**Hand-over after the customer visit: folding spraying quadcopter**

The customer equips crop-spraying contractors and wants a battery-powered folding quadcopter that sprays from a 40 litre tank. Two-person crews drive it from field to field, so they spend much of the day loading, refilling and changing batteries. He expects to take 300 a year.

What he needs:

- **Payload:** 40 L of spray liquid.
- **Mass:** 45 kg ready to fly with its battery and an empty tank. His operating permit caps take-off at 95 kg.
- **Endurance:** 0.12 h (about 7 minutes) of hover at the take-off cap.
- **Supply:** his field chargers serve packs of 66.6 V nominal.
- **Spray rate:** at least 14 L/min in all, as fine droplets, measured and controlled from the aircraft.
- **Size in flight:** no more than 3.1 m each way over the turning propellers.
- **Size on the road:** folded, with its propellers still on, it goes into a van bay 1.8 m long, 1.3 m wide and 1.2 m high.
- **Handling:** crews wear gloves and carry no tools. They must be able to fold and open it, change the battery and lift out the tank by hand. An arm must not be able to come unlocked in flight.
- **Flying aids:** it holds its height over the crop, senses obstacles ahead and behind, and gives the pilot a view both ways.
- **Landing:** on stubble, fully loaded. Count a touchdown as twice its weight.
- **Environment:** crop chemicals, full sun, dust, and a hose-down every evening.
- **Repair:** contractors change a damaged arm themselves, so the wiring should not have to be stripped out of the body.

Processes and suppliers are open.

# The design

**What the brief means in newtons**

At 95 kg the craft weighs 932 N, so each rotor hovers at 233 N. I size the structure for 430 N a rotor. Four of these give 1,720 N, or 1.85 times the weight, for climbing and gusts. A touchdown at twice the weight puts 466 N on each of four legs.

**1. Propellers as large as the pack asks**

- The rotors are 1.2 m across on a 2,272 mm diagonal. That puts the motors on a square of 1,607 mm and makes the craft 2.81 m over the blades.
- One-metre rotors would make a smaller craft. Ideal hover power goes up as diameter comes down, so 13.6 kW would become about 16.3 kW. The 1.63 kWh that I allow per flight would then last 6 minutes, which is too short.
- Direct-drive outrunners do without a gearbox. Each is rated 12 N m, which the blades take for 233 N at 2,300 rpm. Its 22 N m peak gives 430 N at 3,100 rpm.
- Two 6003 bearings carry each shaft. A wave washer preloads them.

**2. Liquid in the middle, lifted out upward**

- The tank drops through a rectangular frame, 22 mm ahead of the rotors' centre. Its 400 N makes a moment of only 8.8 N m, so the trim hardly changes as it empties.
- A tank slung below would be 385 mm deep and leave about 220 mm for its outlet, the terrain radar and the ground. It would also have to come out between the skids.
- Avionics and pumps go ahead of the tank, battery and power distribution behind.
- The tank is HDPE, for the chemicals. Guides leave it 4.5 mm a side for moulding tolerance, sun and bulge. Two detent pins hold it down.

**3. A frame of plain sections and four corner blocks**

- The side beams are 50 x 80 x 1.5 mm box in 6063-T6. An arm's lift bends one by at most 430 N x 0.803 m = 345 N m, which gives about 42 MPa at the clip-bolt holes.
- The cross beams are 80 x 30 x 2 mm channel, open toward the bays.
- Milled 6061-T6 blocks turn the load through 45 degrees. Epoxy fills the 0.2 mm play round their plugs, so the joints can't slip.

**4. Arms that pass each other**

- The hinges on one side stand about 715 mm apart, and each motor sits 614 mm beyond its arm's pin. With upright pins, front and rear arms would collide.
- I lean the pins 19 degrees. Front arms fold up and rear arms down, and they cross 195 mm apart beside the tank, each in a rubber-lined clip.
- The arm is a 50 x 46 mm carbon tube. At the mouth of its root socket it sees 430 N x 0.457 m = 197 N m, or 56 MPa.

**5. A lock that doesn't rely on hand tightness**

- Lift puts 250 N m on the faces where the arm meets its fork. Holding 59 mm faces shut by preload alone would take about 250 / 0.0295 = 8.5 kN, more than a gloved hand can set.
- The lock is therefore a union nut and a splint in one. An M62 x 2 thread draws the halves together, and lands with 0.1 mm play lie over both and carry the moment.
- A spring pawl drops into 24 teeth in the sleeve. The sleeve can't unscrew until a thumb presses the pawl.
- The fork is 7075-T6; tongue and sleeve are 6061-T6.

**6. Blades that stay where they are put**

- Each blade swings on an M8 bolt between 7075-T6 hub plates. A disc spring puts 440 N on PTFE washers: 2 x 440 N x 0.06 x 0.011 m = about 0.6 N m of friction.
- Blades are glass-filled nylon, moulded over an aluminium insert that spreads the pull. The section is up to 6.4 mm thick over most of the span, with its mass well forward against flutter.

**7. Spray into the downwash**

- Two pumps give 8 L/min each at 0.75 bar. I estimate 0.6 bar of losses.
- A two-channel meter feeds a spinning-disc atomiser under each rear motor. The disc takes 0.19 N m of its motor's 0.22 N m.
- The atomiser's motor and valve stay outside the pod. The hose crosses the pod in one length, so no hose joint lies beside the speed controller.

**8. Current, leads and water**

- Hover takes 13,600 W / 66.6 V = 204 A, or 51 A a drive against the controllers' 80 A rating.
- Copper bars of 16 x 6 mm share it out. At their 6.6 mm screw holes 56 mm² remain: 3.6 A/mm².
- The bars lie in a gasketed box under the rear deck. Gaskets also seal the covers to the floors.
- Leads and hose run through beams, blocks and hinges. Set turns in the arm store 80 mm against the 68 mm that folding needs.

**9. Legs**

Skid loops are 28 x 2.5 mm tube in 6061. With no help from stay or crossbars, 466 N x 0.28 m = 130 N m gives 111 MPa. When only two legs take the touchdown, it is 222 MPa. A 1.5 mm wall would see 332 MPa there, and 6061-T6 yields near 275.

**How 300 a year are made**

- *Sawn and jig-drilled:* beams, crossbars, rails, guides, clevises and bus bars. Their sections stay constant, except for a funnel milled into each guide.
- *Milled:* corner blocks, motor bases, lids and hubs. Pockets have radii for the cutter.
- *Turned:* forks, tongues, sleeves, bells, stator posts, shafts and crossbar eyes. Slots and flats follow on the mill.
- *Laser-cut 5052 sheet, bent where needed:* decks, floors, ribs, pump and radar plates, bracket and cradle. Bell covers are cut flat, and so are the latches, from 6061-T6.
- *Injection moulded, mostly with draft:* clips, tees, keepers, blades of both hands, radar windows, cap, strainer and tank feet. Rubber clip pads are compression moulded.
- *Tank:* rotationally moulded, with turned fittings spin-welded in.
- *Covers:* vacuum-formed ASA with drafted walls.
- *Skid loops:* bent, welded to their stays, solution-treated, aged and powder coated.
- *Bus box:* sintered PA12. *Gaskets:* die-cut foam.
- *Bought:* motor kits, speed controllers, carbon tubes, bearings, battery and connector, pumps, meter, atomisers, radars, cameras, radio and flight controller.

**Order of assembly**

1. Bond each fork into its bare block on a dowel that sets the motor upright. Join blocks and beams.
2. Fit guides, clips, skids, crossbars and terrain radar.
3. Fit decks, electronics, bus bars and their box.
4. Build the arms and pods onto the forks. Plug the leads and close the lids.
5. Fit floors, pumps, battery cradle and keepers, then the covers.
6. Lower in the tank and test for leaks. Blades go on last.

To change an arm, unplug its leads in the pod, free the hose and drive out the hinge pin. The arm then slides off its loom.

**Check against the brief**

- *40 L:* to be tested by filling. A rough sum of sections gives about 40 L, with little to spare.
- *45 kg empty:* missed. My tally of the pieces is about 52.5 kg. Even a pack cut to 1.63 kWh would save only 2.5 of the 7.5 kg too many, so I ask the customer whether his crews can manage 52.5 kg.
- *95 kg at take-off:* not shown until a craft is weighed. That tally gives 92.5 kg with 40 kg of liquid, only 2.5 kg under the cap. A mix denser than 1.06 kg/L needs a part-filled tank.
- *0.12 h hover:* to be tested. On paper it uses 1.63 of 2.0 kWh.
- *66.6 V:* met, with 18 cells in series.
- *14 L/min, measured, fine droplets:* the pumps are rated 16 L/min together. Flow and droplet size are to be tested.
- *3.1 m in flight:* met, 2.81 m.
- *Van bay:* met, about 1.56 x 1.07 x 1.05 m with the blades swung along the arms.
- *No tools:* met for arms, battery and tank: screwed sleeves, turning latches, ring pins, couplings and a plug all come undone by hand. Pressing an arm into its clip takes an estimated 105 N at the pod. All of this is to be tested with gloves.
- *Lock in flight:* to be tested under load. The pawl keeps the sleeve from turning, and the splint carries the moment.
- *Height, obstacles, view:* one terrain radar, two obstacle radars and two cameras are fitted. To be tested in flight.
- *Touchdown:* to be tested. The leg tube is within its strength even when two legs take the whole load, at 222 MPa against a yield near 275. Beside the stays' welds that yield depends on solution treatment after welding. One-sided landings, welds and bolted joints need a drop test. Crossbars and terrain radar clear the ground by only about 150 mm, so I ask the customer how tall his stubble stands. Taller stubble needs longer legs, or crossbars and radar set higher.
- *Chemicals, sun, dust, hosing:* to be tested. The covers have no seal where they step over the frame, so hose water gets in. The units under them are sealed or potted, the bus bars lie in their box, and the hub board is varnished. Its 16 sockets are sealed like the flight controller's, because plain ones would let the water onto live pins.
- *Arm change:* to be tested. The loom stays in the body, but its plugs have to pass the hinge's 25 mm bore.

Trade-offs, and what they still need:

- Glass-filled blades are heavy. I estimate flutter from about 4,100 rpm against 3,300 rpm at most, and this needs a spin test.
- All four drives at peak draw about 540 A, above the pack's 400 A fuse. A blown fuse drops the craft, and so does a trip of the pack's protection, so both are specified to carry 540 A for 10 s. Each speed controller could give 200 A, but has still to be set to allow its drive 135 A, a quarter of the 540 A, for 3 s in any 30 s. Otherwise it must hold its drive to 80 A, where hover takes 51 A.
- A stray command could start the blades beside someone refilling. The battery's switch is therefore a latching stop button on the pack's nose, in the notch of the rear cover. Pressed, it cuts the supply of all four drives until it is twisted free. Crews press it before they refill, and the electronics have to start anew afterwards. Whoever presses or frees it has to reach in between the blades, and a stray command can still start them then. The pilot therefore gives the radio's stop command first, and keeps his hands off the controls until everyone is clear. That is only a rule, so the hazard stays open: the drives need an interlock that is worked from outside the blades' reach, and the model has none yet. While the blades turn the button is out of safe reach, and only the radio stops the motors.

No craft leaves for the field until the drives have that interlock, the customer has answered on mass and stubble, and the tests are passed. If his crews can't manage 52.5 kg, I have to work out where 7.5 kg can be saved, and the model has no such lighter build.

design.py (build123d, millimetres) builds the pieces and their assembly, and ends with product, the parts list, where each made piece names the folder of its shop programs. Its other words: bodies: what moves as one, the first standing still; joins: how the copies of a body hold; joints: a tree, each at 0 in the pose drawn; stops: copies that meet at the end of a range; followers: pushed along until they touch; cables: drawn only; order: each copy with the way it comes from, and how far; show: about six seconds of the product at work; limbs: a latch, tab or flap that bends as part of its piece; carries: the load of its use; yearly: how many are made in a year; spec: the ratings, loads, sizes and flows of such a product; drives: what moves each axis; tools: tool points with their payload; balances: it walks, flies, swims or balances. Part 1 of 5:

FILE: design.py
"""Folding quadcopter that sprays crops from a 40 litre tank. The nose points to -y, the craft's left to +x."""

import functools
import math

from build123d import *


# ---- Layout
WHEELBASE = 2272
ARM_Z = 648  # arm axes over the ground
CORNERS = {"front left": (1, -1), "rear left": (1, 1), "rear right": (-1, 1), "front right": (-1, -1)}
CCW = ("front left", "rear right")  # the other diagonal turns clockwise and has mirrored blades
SIDES = (1, -1)
PITCH = {3: 0.5, 4: 0.7, 5: 0.8, 6: 1, 8: 1.25}  # ISO metric coarse
CLEAR = {3: 3.4, 4: 4.5, 5: 5.5, 6: 6.6, 8: 8.5}
SHEET, PLATE = 1.5, 2
BEND_R = 3
DRAFT = 1
PRESS = 0.02  # holes for pins are this much under size
RETAIN = 0.04  # play of a seat that is bonded with retaining compound
RIVET_HOLE, RIVET_CURVE = 4.1, 0.3  # a blind end swells this much further in, where the tube curves away
LEAD_IN = 1  # chamfer of sockets and plugs
CLINCH = {4: (5.4, 7.9), 5: (6.4, 8.7)}  # hole and body of a self-clinching nut
HOSE_D, SUCTION_D = 12, 16  # hoses 12 x 8 and 16 x 12
TAILS, TAIL_L = {HOSE_D: (9, 7), SUCTION_D: (13, 10)}, 12  # outside and bore of each hose's tail
JACK_D, JACK_L = 9, 7  # sealed, keyed sockets of the bought units

# ---- Frame
FRAME_H = 80
FRAME_TOP, FRAME_BOTTOM = ARM_Z + FRAME_H / 2, ARM_Z - FRAME_H / 2
BEAM_X, BEAM_W, BEAM_WALL, BEAM_END = 250, 50, 1.5, 204
BEAM_IN, BEAM_OUT = BEAM_X - BEAM_W / 2, BEAM_X + BEAM_W / 2
CROSS_Y, CROSS_W, CROSS_WALL, CROSS_END = 291, 30, 2, 214  # channel, open toward its bay
CROSS_IN, CROSS_OUT = CROSS_Y - CROSS_W / 2, CROSS_Y + CROSS_W / 2
BLOCK_END, BLOCK_HALF = 447, 38  # along and across the arm
BLOCK_WALL, BLOCK_R, POCKET_R = 2.5, 10.5, 8.5  # pocketed from below
BLOCK_BACK, BLOCK_INSIDE = 7, 3.5  # the kinked wall that takes the arm's lift into the cross beam, and the inner wall next to it
BLOCK_FRONT, BLOCK_GAP, BLOCK_WEB = 10, 20, 6  # two walls carry the fork's spigot
SPIGOT_L = BLOCK_FRONT + BLOCK_GAP + BLOCK_WEB
SIDE_PLUG_L, PLUG_L, PLUG_PLAY, PLUG_R = 36, 24, 0.2, 1.5  # epoxy fills the play, so that the frame's joints can't slip
SIDE_HOLLOW, CROSS_HOLLOW, CROSS_HOLLOW_L, HOLLOW_R = (42, 63), (21, 62), 50, 6.5
WINDOW_SILL = -20  # the metal under the cables' window carries the cross beam's lower flange on
WAY_D, WAY_Z, WAY_END = 28, 17, 241  # cable way over the leg's socket
LINER_WALL, LINER_L, LINER_Y = 1.5, 41, 201
BEAM_SCREWS = [(BEAM_X - 13, BEAM_END - 14), (BEAM_X + 13, BEAM_END - 14)]
CROSS_SCREWS, CROSS_BOLT_X = [(CROSS_END - 13, CROSS_Y - 6), (CROSS_END - 13, CROSS_Y + 6)], 70
CROSS_HOLES = [*CROSS_SCREWS, (CROSS_BOLT_X, CROSS_Y)]
FORK_SCREW_R, FORK_SCREW_HOLE = BLOCK_END - BLOCK_FRONT / 2, 5.1
DOWEL_R, DOWEL_D, DOWEL_L = BLOCK_END - SPIGOT_L + BLOCK_WEB / 2, 3, 16  # clocks the fork to 0.06 deg, which sets the motor upright
DOWEL_NOTCH = (DOWEL_D + 0.05, 5.5)  # in the end of the fork's spigot
TIE_HOLE_R = 384  # a tie through the block's outer wall anchors the loom
ANTENNA_AT, ANTENNA_D, ANTENNA_H = (294, 274), 32, 101

# ---- Landing gear
LEG_D, LEG_WALL, LEG_BEND = 28, 2.5, 95
LEG_X, LEG_Y, KNEE_Z = 247, 222, 473
SKID_X, SKID_Y = 399, 457  # where the lines of leg and skid meet
LEG_BOLT_Z, LEG_PLAY = ARM_Z - 22, 0.3
STAY_D, STAY_WALL, STAY_Z = 20, 1.5, 547
BAR_D, BAR_WALL, CLEVIS_Z = 22, 1, 174
RAIL_D, RAIL_WALL, RAIL_X = 20, 1, 84
CLEVIS_L, CLEVIS_T, CLEVIS_PIVOT, CLEVIS_EAR, CLEVIS_FLOOR, CLEVIS_PLAY = 20, 16, 34, 8, 22, 0.4  # from the leg's axis
EYE_D, EYE_TONGUE, EYE_TIP, EYE_SHOULDER, EYE_FLOOR, EYE_L = 26, 6, 8, 13, 17, 41
EYE_RIVET = 30
TEE_WALL, TEE_L, TEE_REACH, TEE_RIVET, TEE_GRIP = 3, 28, 36, 26, 4.5
TEE_PADS = [(0, BAR_D / 2 - BAR_WALL + TEE_GRIP), (TEE_RIVET, RAIL_D / 2 - RAIL_WALL + TEE_GRIP)]  # along the rail and below it
FIT = 0.2  # tubes in their sockets
RADAR_Y, RADAR_PLATE, RADAR_PLATE_T, RADAR_RIVET_Y = -14, (196, 176), 3, 48
RADAR_W, RADAR_EARS, RADAR_WINDOW = 108, (57, 51), 92

# ---- Arm: stations from the craft's centre
ROLL = 19  # the hinge pins lean, so front arms fold up and rear arms down
FOLD = 133
PIN_R, PIN_OFF, PIN_D, PIN_L = 522, 17, 8, 40
SPIGOT_D, FORK_BORE, NECK_D = 54, 44, 57  # the spigot slides in cold, with retaining compound
FORK_HOLLOW, FORK_BAND = 48, (-11, 13)  # the bore is narrow only in the band where the screws need their thread
COLLAR_D, COLLAR_R = 62, 483  # under the sleeve
GRIP_RING_R, GRIP_RING_BORE, GRIP_RING_CORD, GRIP_GROOVE, GRIP_SQUEEZE = 493, 58, 2.5, 3.4, 0.25  # greased; seals the thread
THREAD_P, THREAD_R, THREAD_L = 2, 495, 9  # M62 x 2 on the fork's collar
TEETH, TEETH_L, TEETH_CREST, TEETH_ROOT, TEETH_R = 24, 5, 63.1, 66.6, 1  # inside the sleeve's mouth; their crests pass over the O-ring
PAWL_T, PAWL_W, PAWL_TIP, PAWL_TAPER, PAWL_PLAY = 0.6, 16, 3, (29, 34.5), 0.1  # 2.5 N hold its tip in the teeth, and a thumb frees it with 25 N
PAWL_FLOOR, PAWL_POCKET, PAWL_R, PAWL_SCREWS = 26.5, (2, 42.5), 2, (7, 4)  # from the arm's axis and from the corner block
PAWL_PRESS = 5  # degrees by which a thumb bends it clear of the teeth
PAWL_LINE = [(PAWL_POCKET[0] + 0.5, 0), (13, 0), (36, 6), (38.6, 6), (41.8, 3.9)]  # foot, lever, tip and lead-in; the tip is drawn 0.3 into its tooth
BARREL_D, FACE_R, SLOT_R, EAR_RELIEF, FORK_BORE_R, EAR_HOLLOW = 59, 554, 496, 3, 490, 24
TONGUE_W, TONGUE_R, BUSH_D, BUSH_L, BUSH_FLANGE, BUSH_T = 20, 9, 10, 10, 15, 1
SLOT_W = TONGUE_W + 2 * BUSH_T + 0.2
SPOT_D, SPOT_Y = 10, 19.5
BARREL_END, CONE_L, SOCKET_D, SOCKET_END = 576, 4, 55, 679
END_WALL, PASSAGE_D, PASSAGE_OFF, HINGE_LINER_L = 8, WAY_D + FIT, -7.5, 10
RING_R, RING_BORE, RING_CORD = 675, 53, 4
SLEEVE_D, SLEEVE_END, SLEEVE_PLAY, SLEEVE_TRAVEL, SLEEVE_BEAD = 68, 595, 0.1, 78, (70, 5)
SLEEVE_RELIEFS = [(22, 26), (33, 61)]  # the land between them stays on the fork for 43 mm, so even a slack sleeve holds the arm straight
TUBE_D, TUBE_BORE, TUBE_R = 50, 46, 600
BOND, CLAMP_PLAY = 0.3, 0.1  # glass beads in the epoxy centre the tube and keep its carbon off the aluminium
ROOT_PIN_R, ROOT_PIN_D, ROOT_PIN_L, ROOT_PIN_SINK = 612, 5, 6, 0.8  # one from each side, sunk under the sleeve's way
TUBE_LINER_BORE, TUBE_LINER_L = 36, 12
CLIP_W, CLIP_WALL, CLIP_RIB, CLIP_MESH, CLIP_FOOT, CLIP_FOOT_T = 26, 2.2, 1.5, 14, 68, 4
CLIP_LATTICE, CLIP_LEAN, CLIP_MOUTH = 41, 14, 60  # the mouth faces the way from which the arm swings in
CLIP_CELL_R, CLIP_FLOOR_R, CLIP_FOOT_R = 1.2, 0.9, 2  # rounds in the cells' corners, at their floors and at the foot
CLIP_BOLT_Y, CLIP_BOLT_Z = 24, 20
CRUSH_D, CRUSH_WALL, CRUSH_L, LEG_CRUSH_L = 8, 1, BEAM_W, LEG_D  # tubes round the bolts of clips and clevises
CLIP_OUTLINE = [(0, 1), (22, 1), (92, 38), (126, 40), (152, 56), (152, 80), (139, 141), (130, 146), (110, 144), (84, 134), (50, 100), (13, 39), (0, 39)]
CLIP_CROOKS = (CLIP_OUTLINE[2], CLIP_OUTLINE[-2])  # its two hollow corners
PAD_D, PAD_WAIST, PAD_FLARE, PAD_MOUTH = 66, TUBE_D, 15, 41
PAD_LIP_ROOT, PAD_LIP_D = 75, 64  # from this angle to its tip each lip stands free of the clip, unglued, so that one hand takes the arm in and out

# ---- Motor pod: heights from the arm's axis, -x toward the craft
POD_D, BASE_BOTTOM, BASE_TOP, BASE_WALL, BASE_ROOF = 136, -26, 17, 2.5, 3.5
BOSS_X, BOSS_HALF = 70, 29
POD_NECK_D, POD_NECK_END, POD_BORE_END = 57, 144, 72
EAR_L, EAR_HALF, EAR_H, EAR_SCREW_Y, EAR_SPOT_D, SLIT_W, SLIT_L = 16, 40, 16, 34, 8, 2, 40
NECK_WINDOWS_X, NECK_WINDOW, NECK_WINDOW_R, NECK_WINDOW_Z = (-124, -105, -86), (13, 26), 3.5, 21
TUBE_SCREW_X, TUBE_SCREW_HOLE = -96, 4.1  # one from each side sets the motor upright; their tips end flush with the tube's bore
WINDOW_D, WINDOW_Z = 28, -1
LID_SCREWS = [(62, 0), (0, 62), (0, -62), (-62, 24), (-62, -24)]
LOBE_R, LID_T, FIN_H, FIN_T, FIN_PITCH, FIN_FIELD = 6, 2, 4, 2, 9, 55
PHASE_AT, PHASE_D, PHASE_BORE = (-22, 38), 16, 12
PHASE_LOOPS, PHASE_Z = (30, 40, 50), 3  # radii at which the phase leads lie round the shaft; the lid drops 90 before they are taut
POST_PILOT, POST_SHOULDER, POST_PCD, POST_WAIST, POST_THREAD_L = 40, 62, 47, 30, 10
BEARING_BORE, BEARING_D, BEARING_W, BEARING_RING = 17, 35, 10, 22.8  # 6003 2RS C4
LOWER_BEARING, UPPER_BEARING, POST_NECK = 18, 43, 42
BEARING_PRESS = 0.03  # N7: the lower outer ring stays tight in the aluminium to 90 C; hotter, its retaining compound and its circlip hold it
CIRCLIP_T, CIRCLIP_GROOVE, CIRCLIP_SLOT, CIRCLIP_BACK, CIRCLIP_LUG, CIRCLIP_GAP, CIRCLIP_HOLE = 1.5, 37, 1.6, 3.4, 5.4, 6.8, 2.5  # DIN 472
CREEP_CORD, CREEP_GROOVE = 1.5, (37.5, 2)  # an O-ring round the upper outer ring keeps it from creeping, hot or cold
PRELOAD_WASHER, PRELOAD_H, BEARING_SLIDE = (34.6, 29, 0.4), 1.7, 0.03  # the upper outer ring slides, on a wave washer of 60 N
STATOR_D, STATOR_BORE, STATOR_Z, STATOR_H, SLOTS, POLES = 120, 56, 28, 22, 36, 42
MAGNET_D, MAGNET_BACK, MAGNET_BORE, MAGNET_Z, MAGNET_H = 132, 126, 121, 26, 26
BELL_BOTTOM, BELL_INSIDE, BELL_TOP, BELL_BOSS_D, BELL_BOSS = 20, 57, 60.5, 60, 65.5
BELL_VENTS, BELL_VENT_D, BELL_VENT_PCD, COIL_GAP = 8, 22, 85, 1.5
VANE_T, VANE_STARTS, VANE_END = 2, (56, 41), 65  # radii; a short vane stands behind each vent, a long one between two
SHAFT_HEAD_D, SHAFT_HEAD_H, SHAFT_THREAD_L, SPACER_D = 24, 3, 19, 22
END_WASHER = (21, 8.4, 4)  # DIN 7349
HUB_Z, LOWER_HUB_T, UPPER_HUB_T, HUB_W, HUB_DISC, HUB_PCD = BELL_BOSS + SHEET, 10, 8, 36, 60, 44
PIVOT_X, PIVOT_BUSH_D, PIVOT_SEAT_D, PIVOT_SEAT = 55, 12, 15, 4
HUB_SLOT_X, HUB_SLOT, HUB_LUG_Y, HUB_LUG_D, HUB_LUG_HOLE = 24, (34, 18), 16, 14, 6
LOWER_SLOT_X, LOWER_SLOT, HUB_SINK = 27.5, (23, 13), (9, 5)  # the blades fold over the sunk screws
ROOT_D, ROOT_H, WEAR_D, WEAR_BORE, WEAR_T = 39, 18, 30, 12.3, 1
BLADE_Z = HUB_Z + LOWER_HUB_T + WEAR_T + ROOT_H / 2
SHIM, DISC_SPRING, DISC_FREE, DISC_FITTED = (28, 12.2, 0.5), (25, 12.2, 0.7), 1.6, 1.25  # 440 N on the PTFE washers hold a blade with 0.6 N m
PIVOT_BUSH_L = ROOT_H + 2 * WEAR_T + SHIM[2] + DISC_FITTED
BLADE_FOLD = (-141, 153.8)  # back until it meets the hub, forward until it meets the other blade
# station from the pivot, leading and trailing edge across, their heights, thickness
BLADE_ROWS = [(10, 14, -14, 0, 0, 14), (30, 16.5, -16.5, 0.5, -0.5, 17), (55, 22, -24, 4, -5.5, 13), (90, 28, -43, 8, -13, 7.6), (135, 33, -55, 10.5, -16.5, 6.4),
              (170, 34.7, -54, 10.6, -15.3, 6.4), (200, 35, -50, 10.5, -13, 6.4), (300, 31, -38, 9.5, -7, 6.3), (400, 25, -27, 8.2, -1.8, 5.8), (480, 19, -18, 8, 2, 4.4), (525, 14, -12, 7.6, 3.8, 3.2), (547, 10, -9, 7.4, 4.8, 2.4)]
BLADE_EDGE, SHANK, CAMBER = 1, (30, 90), 0.04  # between these stations the oval shank becomes the aerofoil
ROOT_NECK, ROOT_LAND = (52, 10, 2), 1.5  # where the eye's straps have sunk into the shank: station, half width and half height
EYE_INSERT_D, EYE_INSERT_PLAY, EYE_COLLAR = 20, 0.1, (32, 6.5)  # the collar locks the insert in, and cores out the eye where it bends least
SHANK_SLOT_W, SHANK_SKIN, SHANK_SLOT_R = 2.6, 3.5, 40  # cored from below, along these middle lines
SHANK_SLOTS = [[(14, -12), (27, -9.5), (45, -11.3), (72, -11.3)], [(18, -3.6), (86, -3.6)], [(18, 3.6), (104, 3.6)], [(14, 12), (27, 9.5), (70, 11.3), (116, 11.3)], [(38, 15), (72, 19), (116, 19)]]
# Share of the chord: share of the thickness in shank and aerofoil, and of the camber. The mass lies well forward, which keeps flutter away.
# The camber's nose-down moment, -0.09, just balances that of the lift, so the blade keeps its pitch whether the nylon is dry or damp
FOIL = {0: (0, 0, 0), 0.04: (0.4, 0.66, 0.25), 0.11: (0.66, 0.94, 0.6), 0.21: (0.87, 1, 0.91), 0.35: (0.98, 0.9, 1), 0.5: (1, 0.56, 0.92), 0.68: (0.93, 0.22, 0.7), 0.85: (0.66, 0.06, 0.38), 1: (0, 0, 0)}
LAMP_LEAD = (-60, -10)
HOSE_X, HOSE_HOLE, HOSE_BEND, DRAIN_AT, DRAIN_HOLE, DRAIN_D = -33, 16, 37, (-44, 26), 9, 6  # the atomiser's lead leaves by the drain, loose in its grommet
ATOMISER_D, ATOMISER_H, ATOMISER_SCREW_Y, ATOMISER_EAR_T, ATOMISER_TAIL_Z, DISC_D = 44, 32, 45, 4, -8, 60

# ---- Tank
TANK_Y, TANK_HALF_Y, TANK_HALF_X, TANK_WALL = -22, 139, 290, 3.2
TANK_PLAN_CUT, TANK_CORNER_R, TANK_EDGE_R, TANK_BLEND = (50, 52), 45, 9, 2
HANDLE_BLEND, FILLER_BLEND = 10, 5
TANK_ROOF = [(139, 762), (114, 798), (48, 831)]  # half depth and height
TANK_END_SLOPE = [(-290, 758), (-228, 850)]
WELL_HALF_X, WELL_HALF_Y, WELL_Z, WELL_EDGE_R = 195, 127, 472, 6
SUMP, SUMP_FLOOR, SUMP_Z = (270, 220), (180, 100), 446
TANK_RIB_W, TANK_RIB_X = 30, 215  # guides and pins leave 4.5 a side, for the moulding's 1 %, the sun and the bulge, and still hold a small tank that lies to one side
TANK_PIN_AT, TANK_PIN_D, TANK_PIN_GRIP, RIB_NOTCH = (205.5, 592), 6, 45, (197.5, 586, 600)  # floor, foot and head of the notch that a pin passes
HANDLE, HANDLE_HOLE, HANDLE_W = [(-250, 812), (-163, 914), (45, 914), (145, 812)], [(-172, 812), (-132, 875), (22, 875), (92, 812)], 66
FILLER_AT, FILLER_TILT = (240, 891), 33  # middle of the filler's mouth
FILLER_D, FILLER_PITCH, FILLER_L, FILLER_FOOT_D, FILLER_FOOT, FILLER_BORE = 192, 4, 40, 236, 155, 156
CAP_D, CAP_H, CAP_WALL, CAP_THREAD_L = 205, 38, 3, 18.5
CAP_STEPS, CAP_STEP, GRIP_W, GRIP_H, VENT_X, VENT_D = (150, 96), 2.5, 24, 17, -30, 12
MOUTH_H, MOUTH_BORE, MOUTH_SEAT, MOUTH_LIP, CAP_RELIEF = 22, 170, 176, 4, (192.4, 6)  # threaded ring, M192 x 4
SEAL_D, SEAL_BORE, SEAL_T, SEAL_FITTED, SEAL_SEAT = 187.2, 176, 5, 3.5, (186.6, 2)  # closed-cell foam, which 190 N squeeze by 30 %
STRAINER_FLANGE, STRAINER_RIM, STRAINER_H, STRAINER_FLOOR, STRAINER_WALL = 167, SEAL_FITTED - 0.5, 62, 128, 2
FOOT_AT, FOOT_D, FOOT_TIP, FOOT_H, FOOT_FLANGE = (162, 78), 40, 32, 86, 50
PORT_X, PORT_D, PORT_FLANGE, PORT_H, PORT_THREAD, PORT_PITCH = (0, 56), 30, 42, 12, 20, 1.5  # outlet and level sensor
OUTLET_NUT, OUTLET_GAP = (30, 6), 8  # the outlet is turned until its couplings face the nose, then its nut locks and seals it
GUIDE_BACK, GUIDE_LIP, GUIDE_LIP_T, GUIDE_Z, GUIDE_END, GUIDE_RAMP = 5.5, 25, 6.3, (-66, 38), 33, (5, 13)

# ---- Battery
BATTERY_Y, BATTERY, BATTERY_Z, BATTERY_GROOVE = 198, (366, 142, 264), 548, (8, 25)
CRADLE_STRAP, CRADLE_FLOOR, CRADLE_CORNER = 52, 110, 186  # the straps slant in to the battery's ends, so they hang in pure tension
KEEPER_W, KEEPER_H, KEEPER_WALL, KEEPER_BACK, KEEPER_PLAY, GUSSET_T = 48, 44, 4, 228, 0.3, 3.5
KEEPER_R, KEEPER_ROOF_R = 2, 1.8  # inside corners; the edges of the battery's grooves are broken to clear them
RAMP_H, RAMP_X, RAMP_Y, GROOVE_FLARE, LIMITER_D = 14, 8, 6, 5, 8  # keepers and grooves catch a battery that comes 10 aside
LATCH_X, LATCH_NOSE, LATCH_TAIL, LATCH_W, LATCH_T, WAVE_GAP = 206, 39, 24, 22, 5, 0.6  # the nose reaches 8 past the groove's floor
LATCH_SLOT, LATCH_PLAY, NOSE_GAP = 66, 1.2, 2  # in the battery's end, and between its nose and the socket
LATCH_TURN, LATCH_STOP, DETENT_R, DIMPLE = 90, 5, 15.5, 3.6  # one lug stops the latch both ways, and a ball clicks in at each end
PLUNGER_D, PLUNGER_L, PLUNGER_BALL, PLUNGER_STROKE, PLUNGER_SET = 8, 16, 4.5, 1.5, 0.3
SOCKET_Y, SOCKET_TOP, SOCKET_SCREWS, NOSE_TOP = 328, 720, [(42, 316), (-42, 316), (42, 340), (-42, 340)], 768
STOP_Y, STOP_D, STOP_H = 312, 40, 24  # palm button on the battery's nose
ISLAND_H, CONTACT_T = 4, 3  # each pole's blades stand on an island, from which liquid runs off
CONTACTS, PILOT = [(24, 30, 25), (36, 30, 25)], (12, 8, 15)  # x, width and height of a pole's blades, and of the pilot, which mates last
BUS_X, BUS_W, BUS_T, BUS_Z, BUS_SCREW_PITCH = 14, 16, 6, (676, 656), 16  # plus and minus bar
LUG_Y, BUS_END = [356, 372, 388, 404, 420], 9
BOX_HALF, BOX_Y, BOX_Z, BOX_WALL, BOX_BOSS = 50, (306.5, 433), 638, 2, (8, 12)  # round the bus bars
BOX_SCREW_X, BOX_SCREW_Y = 60, {1: (312, 372, 431), -1: (312, 388, 431)}  # on each side, between its leads
BOX_GASKET_T, BOX_GASKET_FITTED, BAR_CHEEK, BAR_PLAY = 3, 2, 3, 0.3
ENTRY_T, ENTRY_W, ENTRY_LAP, ENTRY_SQUEEZE, ENTRY_SLIT = 4, (16, 10), 2.5, 0.6, 0.3  # slit seals of the drives' leads and of the feed
WIRE_D, PHASE_WIRE_D, SIGNAL_D, LEAD_D, COAX_D = 6.5, 5, 4, 3, 2.5  # 8 AWG, 10 AWG, screened multicore, 1.5 mm2 or light multicore, RG316

# ---- Covers and bays
COVER_T, COVER_DRAFT, COVER_RIM_R, COVER_BASE = 2, 2, 9, 600
SILL_Y, SILL_Z = 347, 692  # the covers step up over the corner blocks
NOSE_Y, NOSE_BACK, NOSE_HALF, NOSE_BEVEL = -534, -172, 275, (200, -392)
CROWN_Z, CROWN_DROP, CROWN_SPAN, WING_BREAK, WING_FALL, WING_FLATTEN = 812, 74, 290, -358, 0.57, 0.3
HUMP_Z, HUMP_HALF, HUMP_BREAK, HUMP_FALL, HUMP_FLANK = 846, 66, -370, 0.57, 1.1
ROOF_X, ROOF_STEP = [0, 24, 42, 54, 62, 70, 78, 87, 96, 104, 112, 120, 130, 142, 160, 190, 220, 255, 290], 15
TAIL_Y, TAIL_FRONT, TAIL_R, TAIL_Z, TAIL_BREAK, TAIL_END_Z = 510, 269, 72, 776, 385, 745
TAIL_NOTCH = [(116, 269), (64, 356)]
DIMPLE_D, DIMPLE_DRAFT, DIMPLE_R = 12, 12, 2.5
NOSE_POSTS, TAIL_POSTS = [(125, -205, 100), (246, -213, 60)], [(250, 292, 80), (190, 455, 60)]  # x, y, length
PANEL_W, PANEL_H, PANEL_T, PANEL_R, PANEL_WALL, PANEL_LAP = 142, 102, 5, 24, 2.5, 14
NOSE_PANEL_Z, TAIL_PANEL_Z = 644, 613
FLOOR_KNEE, FLOOR_RISE, GASKET_T, GASKET_FITTED, GASKET_W = -338, 9, 6, 4, 9
DECK_TOP = FRAME_TOP + SHEET
FRONT_RIB, REAR_RIB, RIB_L, RIB_WEB, RIB_LIP, RIB_END = (165, -345), (190, 315), 125, 11, 7, 12  # from the line of their screws
RIB_SCREWS, RIB_WINDOW, CLINCH_HOLE = (RIB_END, RIB_L - RIB_END), 34, CLINCH[4][0]
NOSE_SCREW, NOSE_BLOCK_T, NOSE_BLOCK_FOOT, INSERT_D, INSERT_L = (130, -179), 12, 16, 5, 8  # on the sloping floor
GROMMET_D, GROMMET_BORE = 20, 15
DECK_GROMMETS, COAX_GROMMETS, FLOOR_GROMMETS = [(125, -345), (-125, -345)], [(155, -322), (-155, -322)], [(48, -30), (-48, -30)]
FLOOR_DRAINS = [(235, 365), (130, 488)]
CONTROLLER_Y, CONTROLLER_SCREWS = -236, (62, 30)
BOARD_Y, BOARD, BOARD_HOLES, BOARD_T, BOARD_POST, BOARD_JACK_L = -365, (140, 80), (65, 35), 1.6, 10, 5
RADIO_AT, MODULE_Y, UNIT_SCREW_X = (0, -445), 459, 30
NOSE_RADAR_Y, TAIL_RADAR_Y = -506, 492  # one stands on its deck and the other hangs under it, each wholly behind its window
PUMP_AT, PUMP_PLATE_Y, PUMP_PLATE_HALF, PUMP_PLATE_Z = (103, -365), -315, 182, 467
PUMP_SCREWS, PORT_Z, PUMP_PORT_X = (26, (505, 575)), 446, 14
METER, METER_Z, METER_IN, METER_OUT, METER_BORE = (76, 30, 40), 570, (16, -10), 11, 9
CAMERA_AT, CAMERA_LUG, CAMERA_DROP, CAMERA_TILT = (-452, 562), 38, 44, (-15, 35)
CAMERA_SLOT_R = 13
TAIL_CAMERA_Y = 393


# ---- Places that follow from the sizes
X, Y, Z = Vector(1, 0, 0), Vector(0, 1, 0), Vector(0, 0, 1)
UP = (Align.CENTER, Align.CENTER, Align.MIN)
DOWN = (Align.CENTER, Align.CENTER, Align.MAX)
CUT = Mode.SUBTRACT


def sin(degrees):
    return math.sin(math.radians(degrees))


def cos(degrees):
    return math.cos(math.radians(degrees))


def tan(degrees):
    return math.tan(math.radians(degrees))


def diagonal(along, across=0):
    """Plan point at a station of the rear left arm."""
    return ((along + across) * cos(45), (along - across) * cos(45))


def arm_plane(corner, station):
    """z along the arm, x toward the inside of its fold, y along the hinge pin."""
    sx, sy = CORNERS[corner]
    along = Vector(sx, sy, 0).normalized()
    inside = Vector(sx, -sy, 0).normalized() * cos(ROLL) - Z * sy * sin(ROLL)
    return Plane(along * station + Z * ARM_Z, x_dir=inside, z_dir=along)


def pod_place(corner):
    plane = arm_plane(corner, WHEELBASE / 2)
    return Plane(plane.origin, x_dir=plane.z_dir, z_dir=Z).location


def hinge_axis(corner):
    plane = arm_plane(corner, PIN_R)
    return Axis(plane.origin + plane.x_dir * PIN_OFF, plane.y_dir)


def clip_centre():
    """Where the folded front arm crosses y = 0, from the beam's face and the arms' height."""
    plane = arm_plane("front left", PIN_R)
    way = plane.z_dir * cos(FOLD) + plane.x_dir * sin(FOLD)
    start = hinge_axis("front left").position - (plane.x_dir * cos(FOLD) - plane.z_dir * sin(FOLD)) * PIN_OFF
    point = start - way * (start.Y / way.Y)
    return round(point.X - BEAM_OUT, 1), round(point.Z - ARM_Z, 1)


def loop_corners():
    """Centre line of the left skid loop, from its front end."""
    half = [Vector(LEG_X, -LEG_Y, ARM_Z), Vector(LEG_X, -LEG_Y, KNEE_Z), Vector(SKID_X, -SKID_Y, LEG_D / 2)]
    return half + [Vector(p.X, -p.Y, p.Z) for p in half[::-1]]


def clevis_plane(sx, sy):
    """On a leg at the crossbar: x toward the crossbar's eye, y up the leg, z along the eye's bolt."""
    knee, skid = (Vector(sx * p.X, -sy * p.Y, p.Z) for p in loop_corners()[1:3])
    leg = (skid - knee).normalized()
    inward = (X * -sx - leg * leg.dot(X * -sx)).normalized()
    return Plane(knee + leg * ((CLEVIS_Z - knee.Z) / leg.Z), x_dir=inward, z_dir=leg.cross(inward))


EYE_AT = clevis_plane(1, 1).from_local_coords((CLEVIS_PIVOT, 0, 0))
BAR_L = round(2 * (EYE_AT.X - EYE_FLOOR)) - 1
RAIL_L = round(2 * EYE_AT.Y - BAR_D) - 1
RADAR_Z = EYE_AT.Z + RAIL_D / 2
CLIP_AT = clip_centre()
FILLER = Plane((FILLER_AT[0], TANK_Y, FILLER_AT[1]), x_dir=(cos(FILLER_TILT), 0, -sin(FILLER_TILT)), z_dir=(sin(FILLER_TILT), 0, cos(FILLER_TILT)))
SLOPE = Plane((0, FLOOR_KNEE, FRAME_BOTTOM), x_dir=X, z_dir=(0, sin(FLOOR_RISE), cos(FLOOR_RISE)))  # top of the front floor
NOSE_WALL = Plane((0, NOSE_Y + (NOSE_PANEL_Z - COVER_BASE) * tan(COVER_DRAFT), NOSE_PANEL_Z), x_dir=X, z_dir=(0, -cos(COVER_DRAFT), sin(COVER_DRAFT)))
TAIL_WALL = Plane((0, TAIL_Y - (TAIL_PANEL_Z - COVER_BASE) * tan(COVER_DRAFT), TAIL_PANEL_Z), x_dir=-X, z_dir=(0, cos(COVER_DRAFT), sin(COVER_DRAFT)))
FRONT_RIB_FOOT = (FRONT_RIB[1] - FLOOR_KNEE) / cos(FLOOR_RISE)
BRACKET_Y = (CAMERA_AT[0] - FLOOR_KNEE) * cos(FLOOR_RISE) - (CAMERA_AT[1] - FRAME_BOTTOM) * sin(FLOOR_RISE)
BRACKET_DROP = -(CAMERA_AT[0] - FLOOR_KNEE) * sin(FLOOR_RISE) - (CAMERA_AT[1] - FRAME_BOTTOM) * cos(FLOOR_RISE) - SHEET


def both(points):
    """Plan points with their mirror images across x = 0."""
    return [(s * p[0], *p[1:]) for p in points for s in SIDES]


def ahead(points):
    """Plan points mirrored to the nose."""
    return [(x, -y) for x, y in points]


def four(x, y, centre=(0, 0)):
    return [(centre[0] + sx * x, centre[1] + sy * y) for sx, sy in CORNERS.values()]


def ring_of(pcd, count, start=0):
    return [(pcd / 2 * cos(start + 360 * k / count), pcd / 2 * sin(start + 360 * k / count)) for k in range(count)]


def closed(half):
    """A whole outline from its right half."""
    return half + [(-x, y) for x, y in half[::-1]]


# ---- Sketches and features that many pieces share
def outline(points, radius=0, plane=Plane.XY, inset=0):
    """A polygon, moved in by inset; radius: one for all corners, or one a corner."""
    if sum(a[0] * b[1] - a[1] * b[0] for a, b in zip(points, points[1:] + points[:1])) < 0:
        points, radius = points[::-1], radius[::-1] if isinstance(radius, list) else radius
    corners, rounds = [Vector(p) for p in points], []
    for k, here in enumerate(corners):
        into, onward = (here - corners[k - 1]).normalized(), (corners[(k + 1) % len(corners)] - here).normalized()
        r = radius[k] if isinstance(radius, list) else radius
        rounds.append((here + Z.cross(into + onward) * (inset / (1 + into.dot(onward))), r and r - inset * math.copysign(1, into.cross(onward).Z)))
    with BuildSketch() as sketch:
        Polygon(*[p for p, _ in rounds], align=None)
        for p, r in rounds:
            if r > 0:
                fillet(sketch.vertices().sort_by_distance(p)[0], r)
    return sketch.sketch.moved(plane.location)


def half_section(points):
    """Radius and height of a round piece."""
    return outline(points, plane=Plane.XZ)


def strip(points, thickness, plane):
    """Section of bent sheet, from the corners of its middle line."""
    with BuildSketch() as sketch:
        with BuildLine() as middle:
            FilletPolyline(*points, radius=BEND_R + thickness / 2)
        start = middle.wire() @ 0
        across = Z.cross(middle.wire() % 0) * thickness / 2
        sweep(Edge.make_line(start - across, start + across), middle.wire())
    return sketch.sketch.moved(plane.location)


def rod(at, way, d, length, mode=Mode.ADD):
    add(Solid.make_cylinder(d / 2, length, Plane(at, z_dir=way)), mode=mode)


def bore(at, way, d, depth):
    rod(at, way, d, depth, CUT)


def slab(x, y, z, mode=Mode.ADD):
    """A box between two values on each axis."""
    add(Solid.make_box(abs(x[1] - x[0]), abs(y[1] - y[0]), abs(z[1] - z[0]), Plane((min(x), min(y), min(z)))), mode=mode)


def drill_depth(d, depth):
    return depth + 3 * PITCH[d]


def tapped(at, way, d, depth):
    """A blind thread with its core hole and the drill's point."""
    core, deep = (d - PITCH[d]) / 2, drill_depth(d, depth)
    section = outline([(0, 0), (d / 2, 0), (d / 2, depth), (core, depth), (core, deep), (0, deep + core / tan(59))], plane=Plane.XZ)
    add(Solid.revolve(section.face(), 360, Axis.Z).moved(Plane(at, z_dir=way).location), mode=CUT)


def holes(points, d, plane=Plane.XY, reach=200):
    for p in points:
        bore(plane.from_local_coords((p[0], p[1], -reach)), plane.z_dir, d, 2 * reach)


def socket(at, way, d, depth):
    """A bore with its lead-in."""
    bore(at, way, d, depth)
    add(Solid.make_cone(d / 2 + LEAD_IN, d / 2, LEAD_IN, Plane(at, z_dir=way)), mode=CUT)


def upright(edges, least=10):
    return edges.filter_by(lambda e: e.geom_type == GeomType.LINE and abs((e % 0).Z) > 0.95 and e.length > least)


def creases(part, least=5):
    """The edges at which two faces meet at an angle."""
    normals = {}
    for face in part.faces():
        for edge in face.edges():
            normals.setdefault(edge, []).append(face.normal_at(edge @ 0.5))
    return [edge for edge, pair in normals.items() if pair[0].get_angle(pair[-1]) > least]


# ---- Frame
def make_side_beam():
    with BuildPart() as beam:
        Box(BEAM_W, 2 * BEAM_END, FRAME_H)
        Box(BEAM_W - 2 * BEAM_WALL, 2 * BEAM_END, FRAME_H - 2 * BEAM_WALL, mode=CUT)
        holes([(x - BEAM_X, s * y) for x, y in BEAM_SCREWS for s in SIDES], CLEAR[5])
        holes(four(CLIP_BOLT_Y, CLIP_BOLT_Z), CRUSH_D + FIT, Plane.YZ)
    return beam.part


def make_crush_tube():
    """Keeps a clip's bolt from squeezing the side beam"""
    return spacer(CRUSH_D, CRUSH_D - 2 * CRUSH_WALL, CRUSH_L)


def make_cable_liner():
    """Keeps wires and hose off the edges of a corner block's cable way"""
    return spacer(WAY_D, WAY_D - 2 * LINER_WALL, LINER_L)


def make_cross_beam():
    with BuildPart() as beam:
        slab((-CROSS_END, CROSS_END), (0, CROSS_W), (-FRAME_H / 2, FRAME_H / 2))
        slab((-CROSS_END, CROSS_END), (CROSS_WALL, CROSS_W), (CROSS_WALL - FRAME_H / 2, FRAME_H / 2 - CROSS_WALL), CUT)
        holes(both([(x, y - CROSS_IN) for x, y in CROSS_SCREWS]), CLEAR[5])
        holes(both([(CROSS_BOLT_X, CROSS_W / 2)]), CLINCH[5][0])
    return beam.part


def cross_window():
    """From the cross beam's plug into the pocket; it runs out flush with the back wall, which stays free of notches."""
    near, far, head = CROSS_Y - CROSS_HOLLOW[0] / 2, CROSS_OUT - BLOCK_BACK, CROSS_HOLLOW[1] / 2
    return outline([(near, WINDOW_SILL), (far, WINDOW_SILL), (far, head), (near, head)], HOLLOW_R, Plane.YZ.offset(CROSS_END))


@functools.cache
def make_corner_block():
    """Rear left and front right. Its origin is the craft's centre at the arms' height."""
    top, skew = FRAME_H / 2, BLOCK_HALF / cos(45)
    inner, web = BLOCK_HALF - BLOCK_WALL, BLOCK_END - SPIGOT_L
    leg_wall, back, kink = LEG_Y + LEG_D / 2 + 3, CROSS_OUT - BLOCK_BACK, BLOCK_HALF - BLOCK_BACK
    with BuildPart() as block:
        extrude(outline([(BEAM_IN, BEAM_END), (BEAM_OUT, BEAM_END), (BEAM_OUT, BEAM_OUT - skew), diagonal(BLOCK_END, BLOCK_HALF), diagonal(BLOCK_END, -BLOCK_HALF),
                         (CROSS_OUT - skew, CROSS_OUT), (CROSS_END, CROSS_OUT), (CROSS_END, CROSS_IN), (BEAM_IN, CROSS_IN)], [0, 0, BLOCK_R, 2, 2, BLOCK_R, 0, 0, BLOCK_R]), top, both=True)
        side_end, cross_end = Plane((BEAM_X, BEAM_END, 0), x_dir=X, z_dir=-Y), Plane((CROSS_END, CROSS_Y, 0), x_dir=-Y, z_dir=-X)
        for plane, width, wall, length in ((side_end, BEAM_W, BEAM_WALL, SIDE_PLUG_L), (cross_end, CROSS_W, CROSS_WALL, PLUG_L)):
            plug_ = extrude(outline(four(width / 2 - wall - PLUG_PLAY, top - wall - PLUG_PLAY), PLUG_R, plane), length, mode=Mode.PRIVATE)
            add(plug_.chamfer(LEAD_IN, None, plug_.faces().sort_by(Axis(plane.origin, plane.z_dir))[-1].edges()))
        underside = Plane.XY.offset(-top)
        extrude(outline([(BEAM_IN + BLOCK_INSIDE, leg_wall), (leg_wall + inner / cos(45), leg_wall), diagonal(web, inner), diagonal(web, -kink), (back - kink / cos(45), back),
                         (BEAM_IN + BLOCK_INSIDE, back)], [POCKET_R] * 4 + [BLOCK_R + BLOCK_BACK, POCKET_R], underside), FRAME_H - BLOCK_WALL, mode=CUT)
        extrude(outline([diagonal(r, a) for r, a in four(BLOCK_GAP / 2, inner, (BLOCK_END - BLOCK_FRONT - BLOCK_GAP / 2, 0))], POCKET_R, underside), FRAME_H - BLOCK_WALL, mode=CUT)
        extrude(outline(four(SIDE_HOLLOW[0] / 2, SIDE_HOLLOW[1] / 2), HOLLOW_R, side_end), SIDE_PLUG_L, mode=CUT)
        extrude(outline(four(CROSS_HOLLOW[0] / 2, CROSS_HOLLOW[1] / 2), HOLLOW_R, cross_end), PLUG_L, mode=CUT)
        extrude(cross_window(), CROSS_HOLLOW_L - PLUG_L, dir=X, mode=CUT)
        bore((BEAM_X, BEAM_END, WAY_Z), Y, WAY_D + FIT, WAY_END - BEAM_END)
        socket((LEG_X, LEG_Y, -top), Z, LEG_D + LEG_PLAY, top)
        socket((*diagonal(BLOCK_END), 0), -X - Y, SPIGOT_D, SPIGOT_L + 1)
        bore((*diagonal(FORK_SCREW_R, BLOCK_HALF), 0), Y - X, FORK_SCREW_HOLE, 2 * BLOCK_HALF)
        bore((*diagonal(DOWEL_R), top), -Z, DOWEL_D - PRESS, top)
        bore((*diagonal(TIE_HOLE_R, BLOCK_HALF), 0), Y - X, CLEAR[5], 4 * BLOCK_WALL)
        bore((BEAM_IN, LEG_Y, LEG_BOLT_Z - ARM_Z), X, CLEAR[5], LEG_X - BEAM_IN)
        bore((LEG_X, LEG_Y, LEG_BOLT_Z - ARM_Z), X, 5, BEAM_W)
        holes(BEAM_SCREWS + CROSS_SCREWS, 5)
        bore((NOSE_POSTS[1][0], -NOSE_POSTS[1][1], top), -Z, 4, top - WAY_Z)
        holes([TAIL_POSTS[0][:2]], CLEAR[4])
        holes([ANTENNA_AT], CLEAR[8])
    return block.part


def make_mirrored_block():
    with BuildPart() as block:
        add(make_corner_block())
        mirror(about=Plane.YZ, mode=Mode.REPLACE)
    return block.part


def clip_cells():
    """The lattice's openings; each is drawn one corner radius small, and grown round."""
    centre, rim = Pos(*CLIP_AT) * Rot(0, 0, CLIP_LEAN), CLIP_WALL + CLIP_CELL_R
    with BuildSketch() as lattice:
        add(outline([(CLIP_FOOT_T + 0.5 - CLIP_WALL if x == 0 else x, y) for x, y in CLIP_OUTLINE], inset=rim))
        with Locations(centre):
            Circle(PAD_D / 2 + rim, mode=CUT)
            Rectangle(PAD_D, CLIP_MOUTH + 2 * rim, align=(Align.MIN, Align.CENTER), mode=CUT)
        for lean in (0, 90):
            with Locations(Pos(*CLIP_AT) * Rot(0, 0, CLIP_LATTICE + lean)), GridLocations(CLIP_MESH, 0, 23, 1):
                Rectangle(CLIP_RIB + 2 * CLIP_CELL_R, 23 * CLIP_MESH, mode=CUT)
    return [Face(cell.outer_wire().offset_2d(CLIP_CELL_R)) for cell in lattice.faces()]


def make_arm_clip():
    """x outward from the beam, y up, z across; the lower clips are the same piece turned over."""
    mouth = CLIP_W / 2 + CLIP_FOOT_R
    with BuildSketch() as side:
        add(outline(CLIP_OUTLINE, [2 * CLIP_FOOT_R * (corner in CLIP_CROOKS) for corner in CLIP_OUTLINE]))
        with Locations(Pos(*CLIP_AT) * Rot(0, 0, CLIP_LEAN)):
            Circle(PAD_D / 2, mode=CUT)
            Rectangle(PAD_D, CLIP_MOUTH, align=(Align.MIN, Align.CENTER), mode=CUT)
    with BuildPart() as coring:
        extrude([cell.moved(Pos(0, 0, mouth)) for cell in clip_cells()], mouth - CLIP_WALL / 2, dir=-Z, taper=DRAFT / 2)
        fillet(coring.edges().group_by(Axis.Z)[0], CLIP_FLOOR_R)
        mirror(about=Plane.XY)
    with BuildPart() as clip:
        extrude(side.sketch, CLIP_W / 2, both=True, taper=DRAFT / 2)
        extrude(outline([(0, 1), (CLIP_FOOT_T + 0.3, 1), (CLIP_FOOT_T + 0.3, FRAME_H / 2 - 1), (0, FRAME_H / 2 - 1)]), CLIP_FOOT / 2, both=True, taper=DRAFT / 2)
        fillet([clip.edges().sort_by_distance((CLIP_FOOT_T, CLIP_BOLT_Z, s * CLIP_W / 2))[0] for s in SIDES], CLIP_FOOT_R)
        add(coring.part, mode=CUT)
        for s in SIDES:
            bore((-1, CLIP_BOLT_Z, s * CLIP_BOLT_Y), X, CLEAR[5], 2 * CLIP_FOOT_T)
    return clip.part


def make_clip_pad():
    """Rubber lining of a clip, 60 Shore A, waisted so that the arm can lie slantwise in it."""
    h, gap = CLIP_W / 2, math.degrees(math.asin(PAD_MOUTH / PAD_WAIST))
    flare = PAD_WAIST / 2 + h * tan(PAD_FLARE)
    lip = [(r * cos(angle), r * sin(angle)) for r, angle in ((PAD_LIP_D / 2, gap), (PAD_D / 2, PAD_LIP_ROOT), (PAD_D, PAD_LIP_ROOT))]
    with BuildPart() as pad:
        revolve(half_section([(PAD_WAIST / 2, 0), (flare, -h), (PAD_D / 2, -h), (PAD_D / 2, h), (flare, h)]), Axis.Z)
        extrude(outline([(0, 0), *lip, (PAD_D, 0), *ahead(lip[::-1])]), h, both=True, mode=CUT)
    return pad.part

# ---- Landing gear
def make_skid_loop():
    corners = loop_corners()
    with BuildPart() as loop:
        with BuildLine() as path:
            start = corners[0]
            for before, here, after in zip(corners, corners[1:], corners[2:]):
                back, on = (before - here).normalized(), (after - here).normalized()
                reach = LEG_BEND / tan(back.get_angle(on) / 2)
                Line(start, here + back * reach)
                TangentArc(here + back * reach, start := here + on * reach, tangent=-back)
            Line(start, corners[-1])
        with BuildSketch(Plane(corners[0], z_dir=-Z)):
            Circle(LEG_D / 2)
            Circle(LEG_D / 2 - LEG_WALL, mode=CUT)
        sweep(path=path.wire())
        for s in SIDES:
            bore((LEG_X - LEG_D, s * LEG_Y, LEG_BOLT_Z), X, CLEAR[5], 2 * LEG_D)
            clevis = clevis_plane(1, s)
            bore(clevis.origin - clevis.x_dir * LEG_D, clevis.x_dir, CRUSH_D + FIT, 2 * LEG_D)
    return loop.part


STAY_HALF = LEG_Y - 10


def make_leg_stay():
    with BuildPart() as stay:
        rod((-STAY_HALF, 0, 0), X, STAY_D, 2 * STAY_HALF)
        bore((-STAY_HALF, 0, 0), X, STAY_D - 2 * STAY_WALL, 2 * STAY_HALF)
        holes(both([(LEG_Y, 0)]), LEG_D)
    return stay.part


def make_crossbar():
    with BuildPart() as bar:
        rod((-BAR_L / 2, 0, 0), X, BAR_D, BAR_L)
        bore((-BAR_L / 2, 0, 0), X, BAR_D - 2 * BAR_WALL, BAR_L)
        for s in SIDES:
            bore((s * RAIL_X, 0, 0), -Z, RIVET_HOLE, BAR_D)
            bore((s * round(EYE_AT.X - EYE_RIVET, 1), 0, 0), EYE_DOWN, RIVET_HOLE, BAR_D)
    return bar.part


EYE_DOWN = clevis_plane(1, 1).z_dir * -math.copysign(1, clevis_plane(1, 1).z_dir.Z)


def make_rail():
    with BuildPart() as rail:
        rod((0, -RAIL_L / 2, 0), Y, RAIL_D, RAIL_L)
        bore((0, -RAIL_L / 2, 0), Y, RAIL_D - 2 * RAIL_WALL, RAIL_L)
        for s in SIDES:
            bore((0, s * round(EYE_AT.Y - TEE_RIVET, 1), 0), -Z, RIVET_HOLE, RAIL_D)
            bore((0, RADAR_Y + s * RADAR_RIVET_Y, 0), Z, RIVET_HOLE, RAIL_D)
    return rail.part


def clevis_section():
    """x from the leg's axis toward the crossbar. The saddle's floor and both flanks touch the leg."""
    r, half, slot, tip = LEG_D / 2, CLEVIS_T / 2, (EYE_TONGUE + CLEVIS_PLAY) / 2, CLEVIS_PIVOT + CLEVIS_EAR
    flank = 2 * math.degrees(math.atan2(CRUSH_D / 2, r))
    side = [(r, CRUSH_D / 2), (round(r - (half - CRUSH_D / 2) * tan(flank), 2) + 0.02, half), (tip - 1, half), (tip, half - 1), (tip, slot), (CLEVIS_FLOOR, slot)]
    return side + [(x, -y) for x, y in side[::-1]]


def make_leg_clevis():
    """Bolted through the leg; takes the tongue of a crossbar's eye."""
    with BuildPart() as clevis:
        extrude(outline(clevis_section()), CLEVIS_L / 2, both=True)
        bore((0, 0, 0), X, 5, CLEVIS_FLOOR)
        bore((CLEVIS_PIVOT, -CLEVIS_T / 2, 0), Y, CLEAR[5], CLEVIS_T)
    return clevis.part


def make_leg_sleeve():
    """Keeps a clevis's bolt from squeezing the leg"""
    return spacer(CRUSH_D, CRUSH_D - 2 * CRUSH_WALL, LEG_CRUSH_L)


def eye_profiles():
    """Outside and socket of a crossbar's eye."""
    r, hole = EYE_D / 2, (BAR_D + FIT) / 2
    return [(r - 2, -EYE_TIP), (r, 2 - EYE_TIP), (r, EYE_L - 0.5), (r - 0.5, EYE_L)], [(hole + 0.4, EYE_L), (hole, EYE_L - 0.4), (hole, EYE_FLOOR)]


def make_bar_eye():
    r, (outside, inside) = EYE_D / 2, eye_profiles()
    with BuildPart() as eye:
        revolve(half_section([(0, -EYE_TIP), *outside, *inside, (0, EYE_FLOOR)]), Axis.Z)
        for s in SIDES:
            slab((s * EYE_TONGUE / 2, s * r), (-r, r), (-EYE_TIP, EYE_SHOULDER), CUT)
        bore((-r, 0, 0), X, CLEAR[5], EYE_D)
        bore((0, 0, EYE_RIVET), X, RIVET_HOLE, r)
    return eye.part


def make_rail_tee():
    with BuildPart() as tee:
        rod((-TEE_L / 2, 0, 0), X, BAR_D + 2 * TEE_WALL, TEE_L)
        rod((0, 0, 0), Y, RAIL_D + 2 * TEE_WALL, TEE_REACH)
        with Locations(*[(0, y, -drop) for y, drop in TEE_PADS]):
            Cone(4.5, 5, 5, align=UP)
        bore((-TEE_L / 2, 0, 0), X, BAR_D + FIT, TEE_L)
        bore((0, 0, 0), Y, RAIL_D + FIT, TEE_REACH)
        for y, drop in TEE_PADS:
            bore((0, y, 0), -Z, RIVET_HOLE, drop)
    return tee.part


def make_radar_plate():
    x, y = RADAR_PLATE[0] / 2, RADAR_PLATE[1] / 2
    with BuildPart() as plate:
        extrude(outline(closed([(x - 26, -y), (x, 30 - y), (x, y - 30), (x - 26, y)]), 12), RADAR_PLATE_T)
        extrude(outline(four(RADAR_WINDOW / 2, RADAR_WINDOW / 2), 8), RADAR_PLATE_T, mode=CUT)
        holes(four(RAIL_X, RADAR_RIVET_Y), RIVET_HOLE)
        holes(four(*RADAR_EARS), 3)
    return plate.part


# ---- Arm hinge: z along the arm, x toward the inside of the fold
def fork_profile():
    """Outside of the fork, from its spigot; z = 0 bears on the corner block."""
    collar, ring, thread, end = (r - BLOCK_END for r in (COLLAR_R, GRIP_RING_R, THREAD_R + THREAD_L, FACE_R))
    back, spigot, land = -SPIGOT_L, (SPIGOT_D - RETAIN) / 2, COLLAR_D / 2
    groove = [(land, ring - GRIP_GROOVE / 2), (GRIP_RING_BORE / 2, ring - GRIP_GROOVE / 2), (GRIP_RING_BORE / 2, ring + GRIP_GROOVE / 2), (land, ring + GRIP_GROOVE / 2)]
    return [(spigot - 0.8, back), (spigot, back + 0.8), (spigot, 0), (NECK_D / 2, 0), (NECK_D / 2, collar - 2), (land - 1, collar - 2), (land, collar - 1), *groove, (land, thread),
            (BARREL_D / 2, thread + 1.5), (BARREL_D / 2, end - 1), (BARREL_D / 2 - 1, end)]


def fork_bore():
    """From the spigot's end."""
    wide, r, (first, last), floor = FORK_HOLLOW / 2, FORK_BORE / 2, FORK_BAND, FORK_BORE_R - BLOCK_END
    return [(wide, -SPIGOT_L), (wide, first), (r, first + wide - r), (r, last), (wide, last), (wide, floor - 4), (r, floor - 4), (r, floor)]


def dowel_notches():
    """One stands upright on each of the four arms."""
    with BuildSketch(Plane.XY.offset(-SPIGOT_L)) as notches:
        for angle in LEVEL_ANGLES:
            with PolarLocations(FORK_HOLLOW / 2, 1, angle + 90):
                Rectangle(SPIGOT_D / 4, DOWEL_NOTCH[0])
    return notches.sketch


def pawl_plane(x):
    """Across the fork's +x side: its x runs along the arm."""
    return Plane((x, 0, 0), x_dir=Z, z_dir=X)


def pawl_pocket():
    return outline([(z, y) for y, z in closed([(PAWL_W / 2 + PAWL_PLAY, z) for z in PAWL_POCKET])], PAWL_R, pawl_plane(PAWL_FLOOR))


def make_hinge_fork():
    profile, inside, pin = fork_profile(), fork_bore(), PIN_R - BLOCK_END
    end, (r, floor) = profile[-1][1], inside[-1]
    with BuildPart() as fork:
        revolve(half_section([*profile, (r, end), (r, end - EAR_HOLLOW), (0, end - EAR_HOLLOW), (0, floor), *inside[::-1]]), Axis.Z)
        extrude(dowel_notches(), DOWEL_NOTCH[1], mode=CUT)
        extrude(pawl_pocket(), COLLAR_D, mode=CUT)
        for s in SIDES:
            bore((PAWL_FLOOR, s * PAWL_SCREWS[1], PAWL_SCREWS[0]), -X, 3, PAWL_FLOOR)
        bore((0, 0, floor), Z, PASSAGE_D, SLOT_R - FORK_BORE_R + 0.5)
        slab((-COLLAR_D, COLLAR_D), (-SLOT_W / 2, SLOT_W / 2), (SLOT_R - BLOCK_END, end), CUT)
        slab((PIN_OFF, COLLAR_D), (-COLLAR_D, COLLAR_D), (end - EAR_RELIEF, end), CUT)
        bore((PIN_OFF, -COLLAR_D / 2, pin), Y, PIN_D - PRESS, COLLAR_D)
        bore((PIN_OFF, SPOT_Y, pin), Y, SPOT_D, COLLAR_D)
        for angle in LEVEL_ANGLES:
            bore((0, 0, FORK_SCREW_R - BLOCK_END), (cos(angle), sin(angle), 0), 5, SPIGOT_D)
    return fork.part


LEVEL_ANGLES = (ROLL, -ROLL, 180 + ROLL, 180 - ROLL)  # holes that lie level: one pair for a left arm, one for a right
PAWL_SIDE = Plane((PAWL_FLOOR + PAWL_T / 2, 0, 0), x_dir=Z, z_dir=Y)


def make_lock_pawl():
    """The sleeve clicks over it as it is screwed home, and can't turn back until a thumb presses the lever."""
    (foot, _), *_, (nose, _) = PAWL_LINE
    half = [(PAWL_W / 2, foot), (PAWL_W / 2, PAWL_TAPER[0]), (PAWL_TIP / 2, PAWL_TAPER[1]), (PAWL_TIP / 2, nose + 1)]
    with BuildPart() as pawl:
        extrude(strip(PAWL_LINE, PAWL_T, PAWL_SIDE), PAWL_W, both=True)
        extrude(outline([(z, y) for y, z in closed(half)], [PAWL_R, PAWL_R, PAWL_R, 0, 0, PAWL_R, PAWL_R, PAWL_R], pawl_plane(0)), COLLAR_D, mode=Mode.INTERSECT)
        holes([(PAWL_SCREWS[0], s * PAWL_SCREWS[1]) for s in SIDES], 3.2, pawl_plane(0))
    return pawl.part
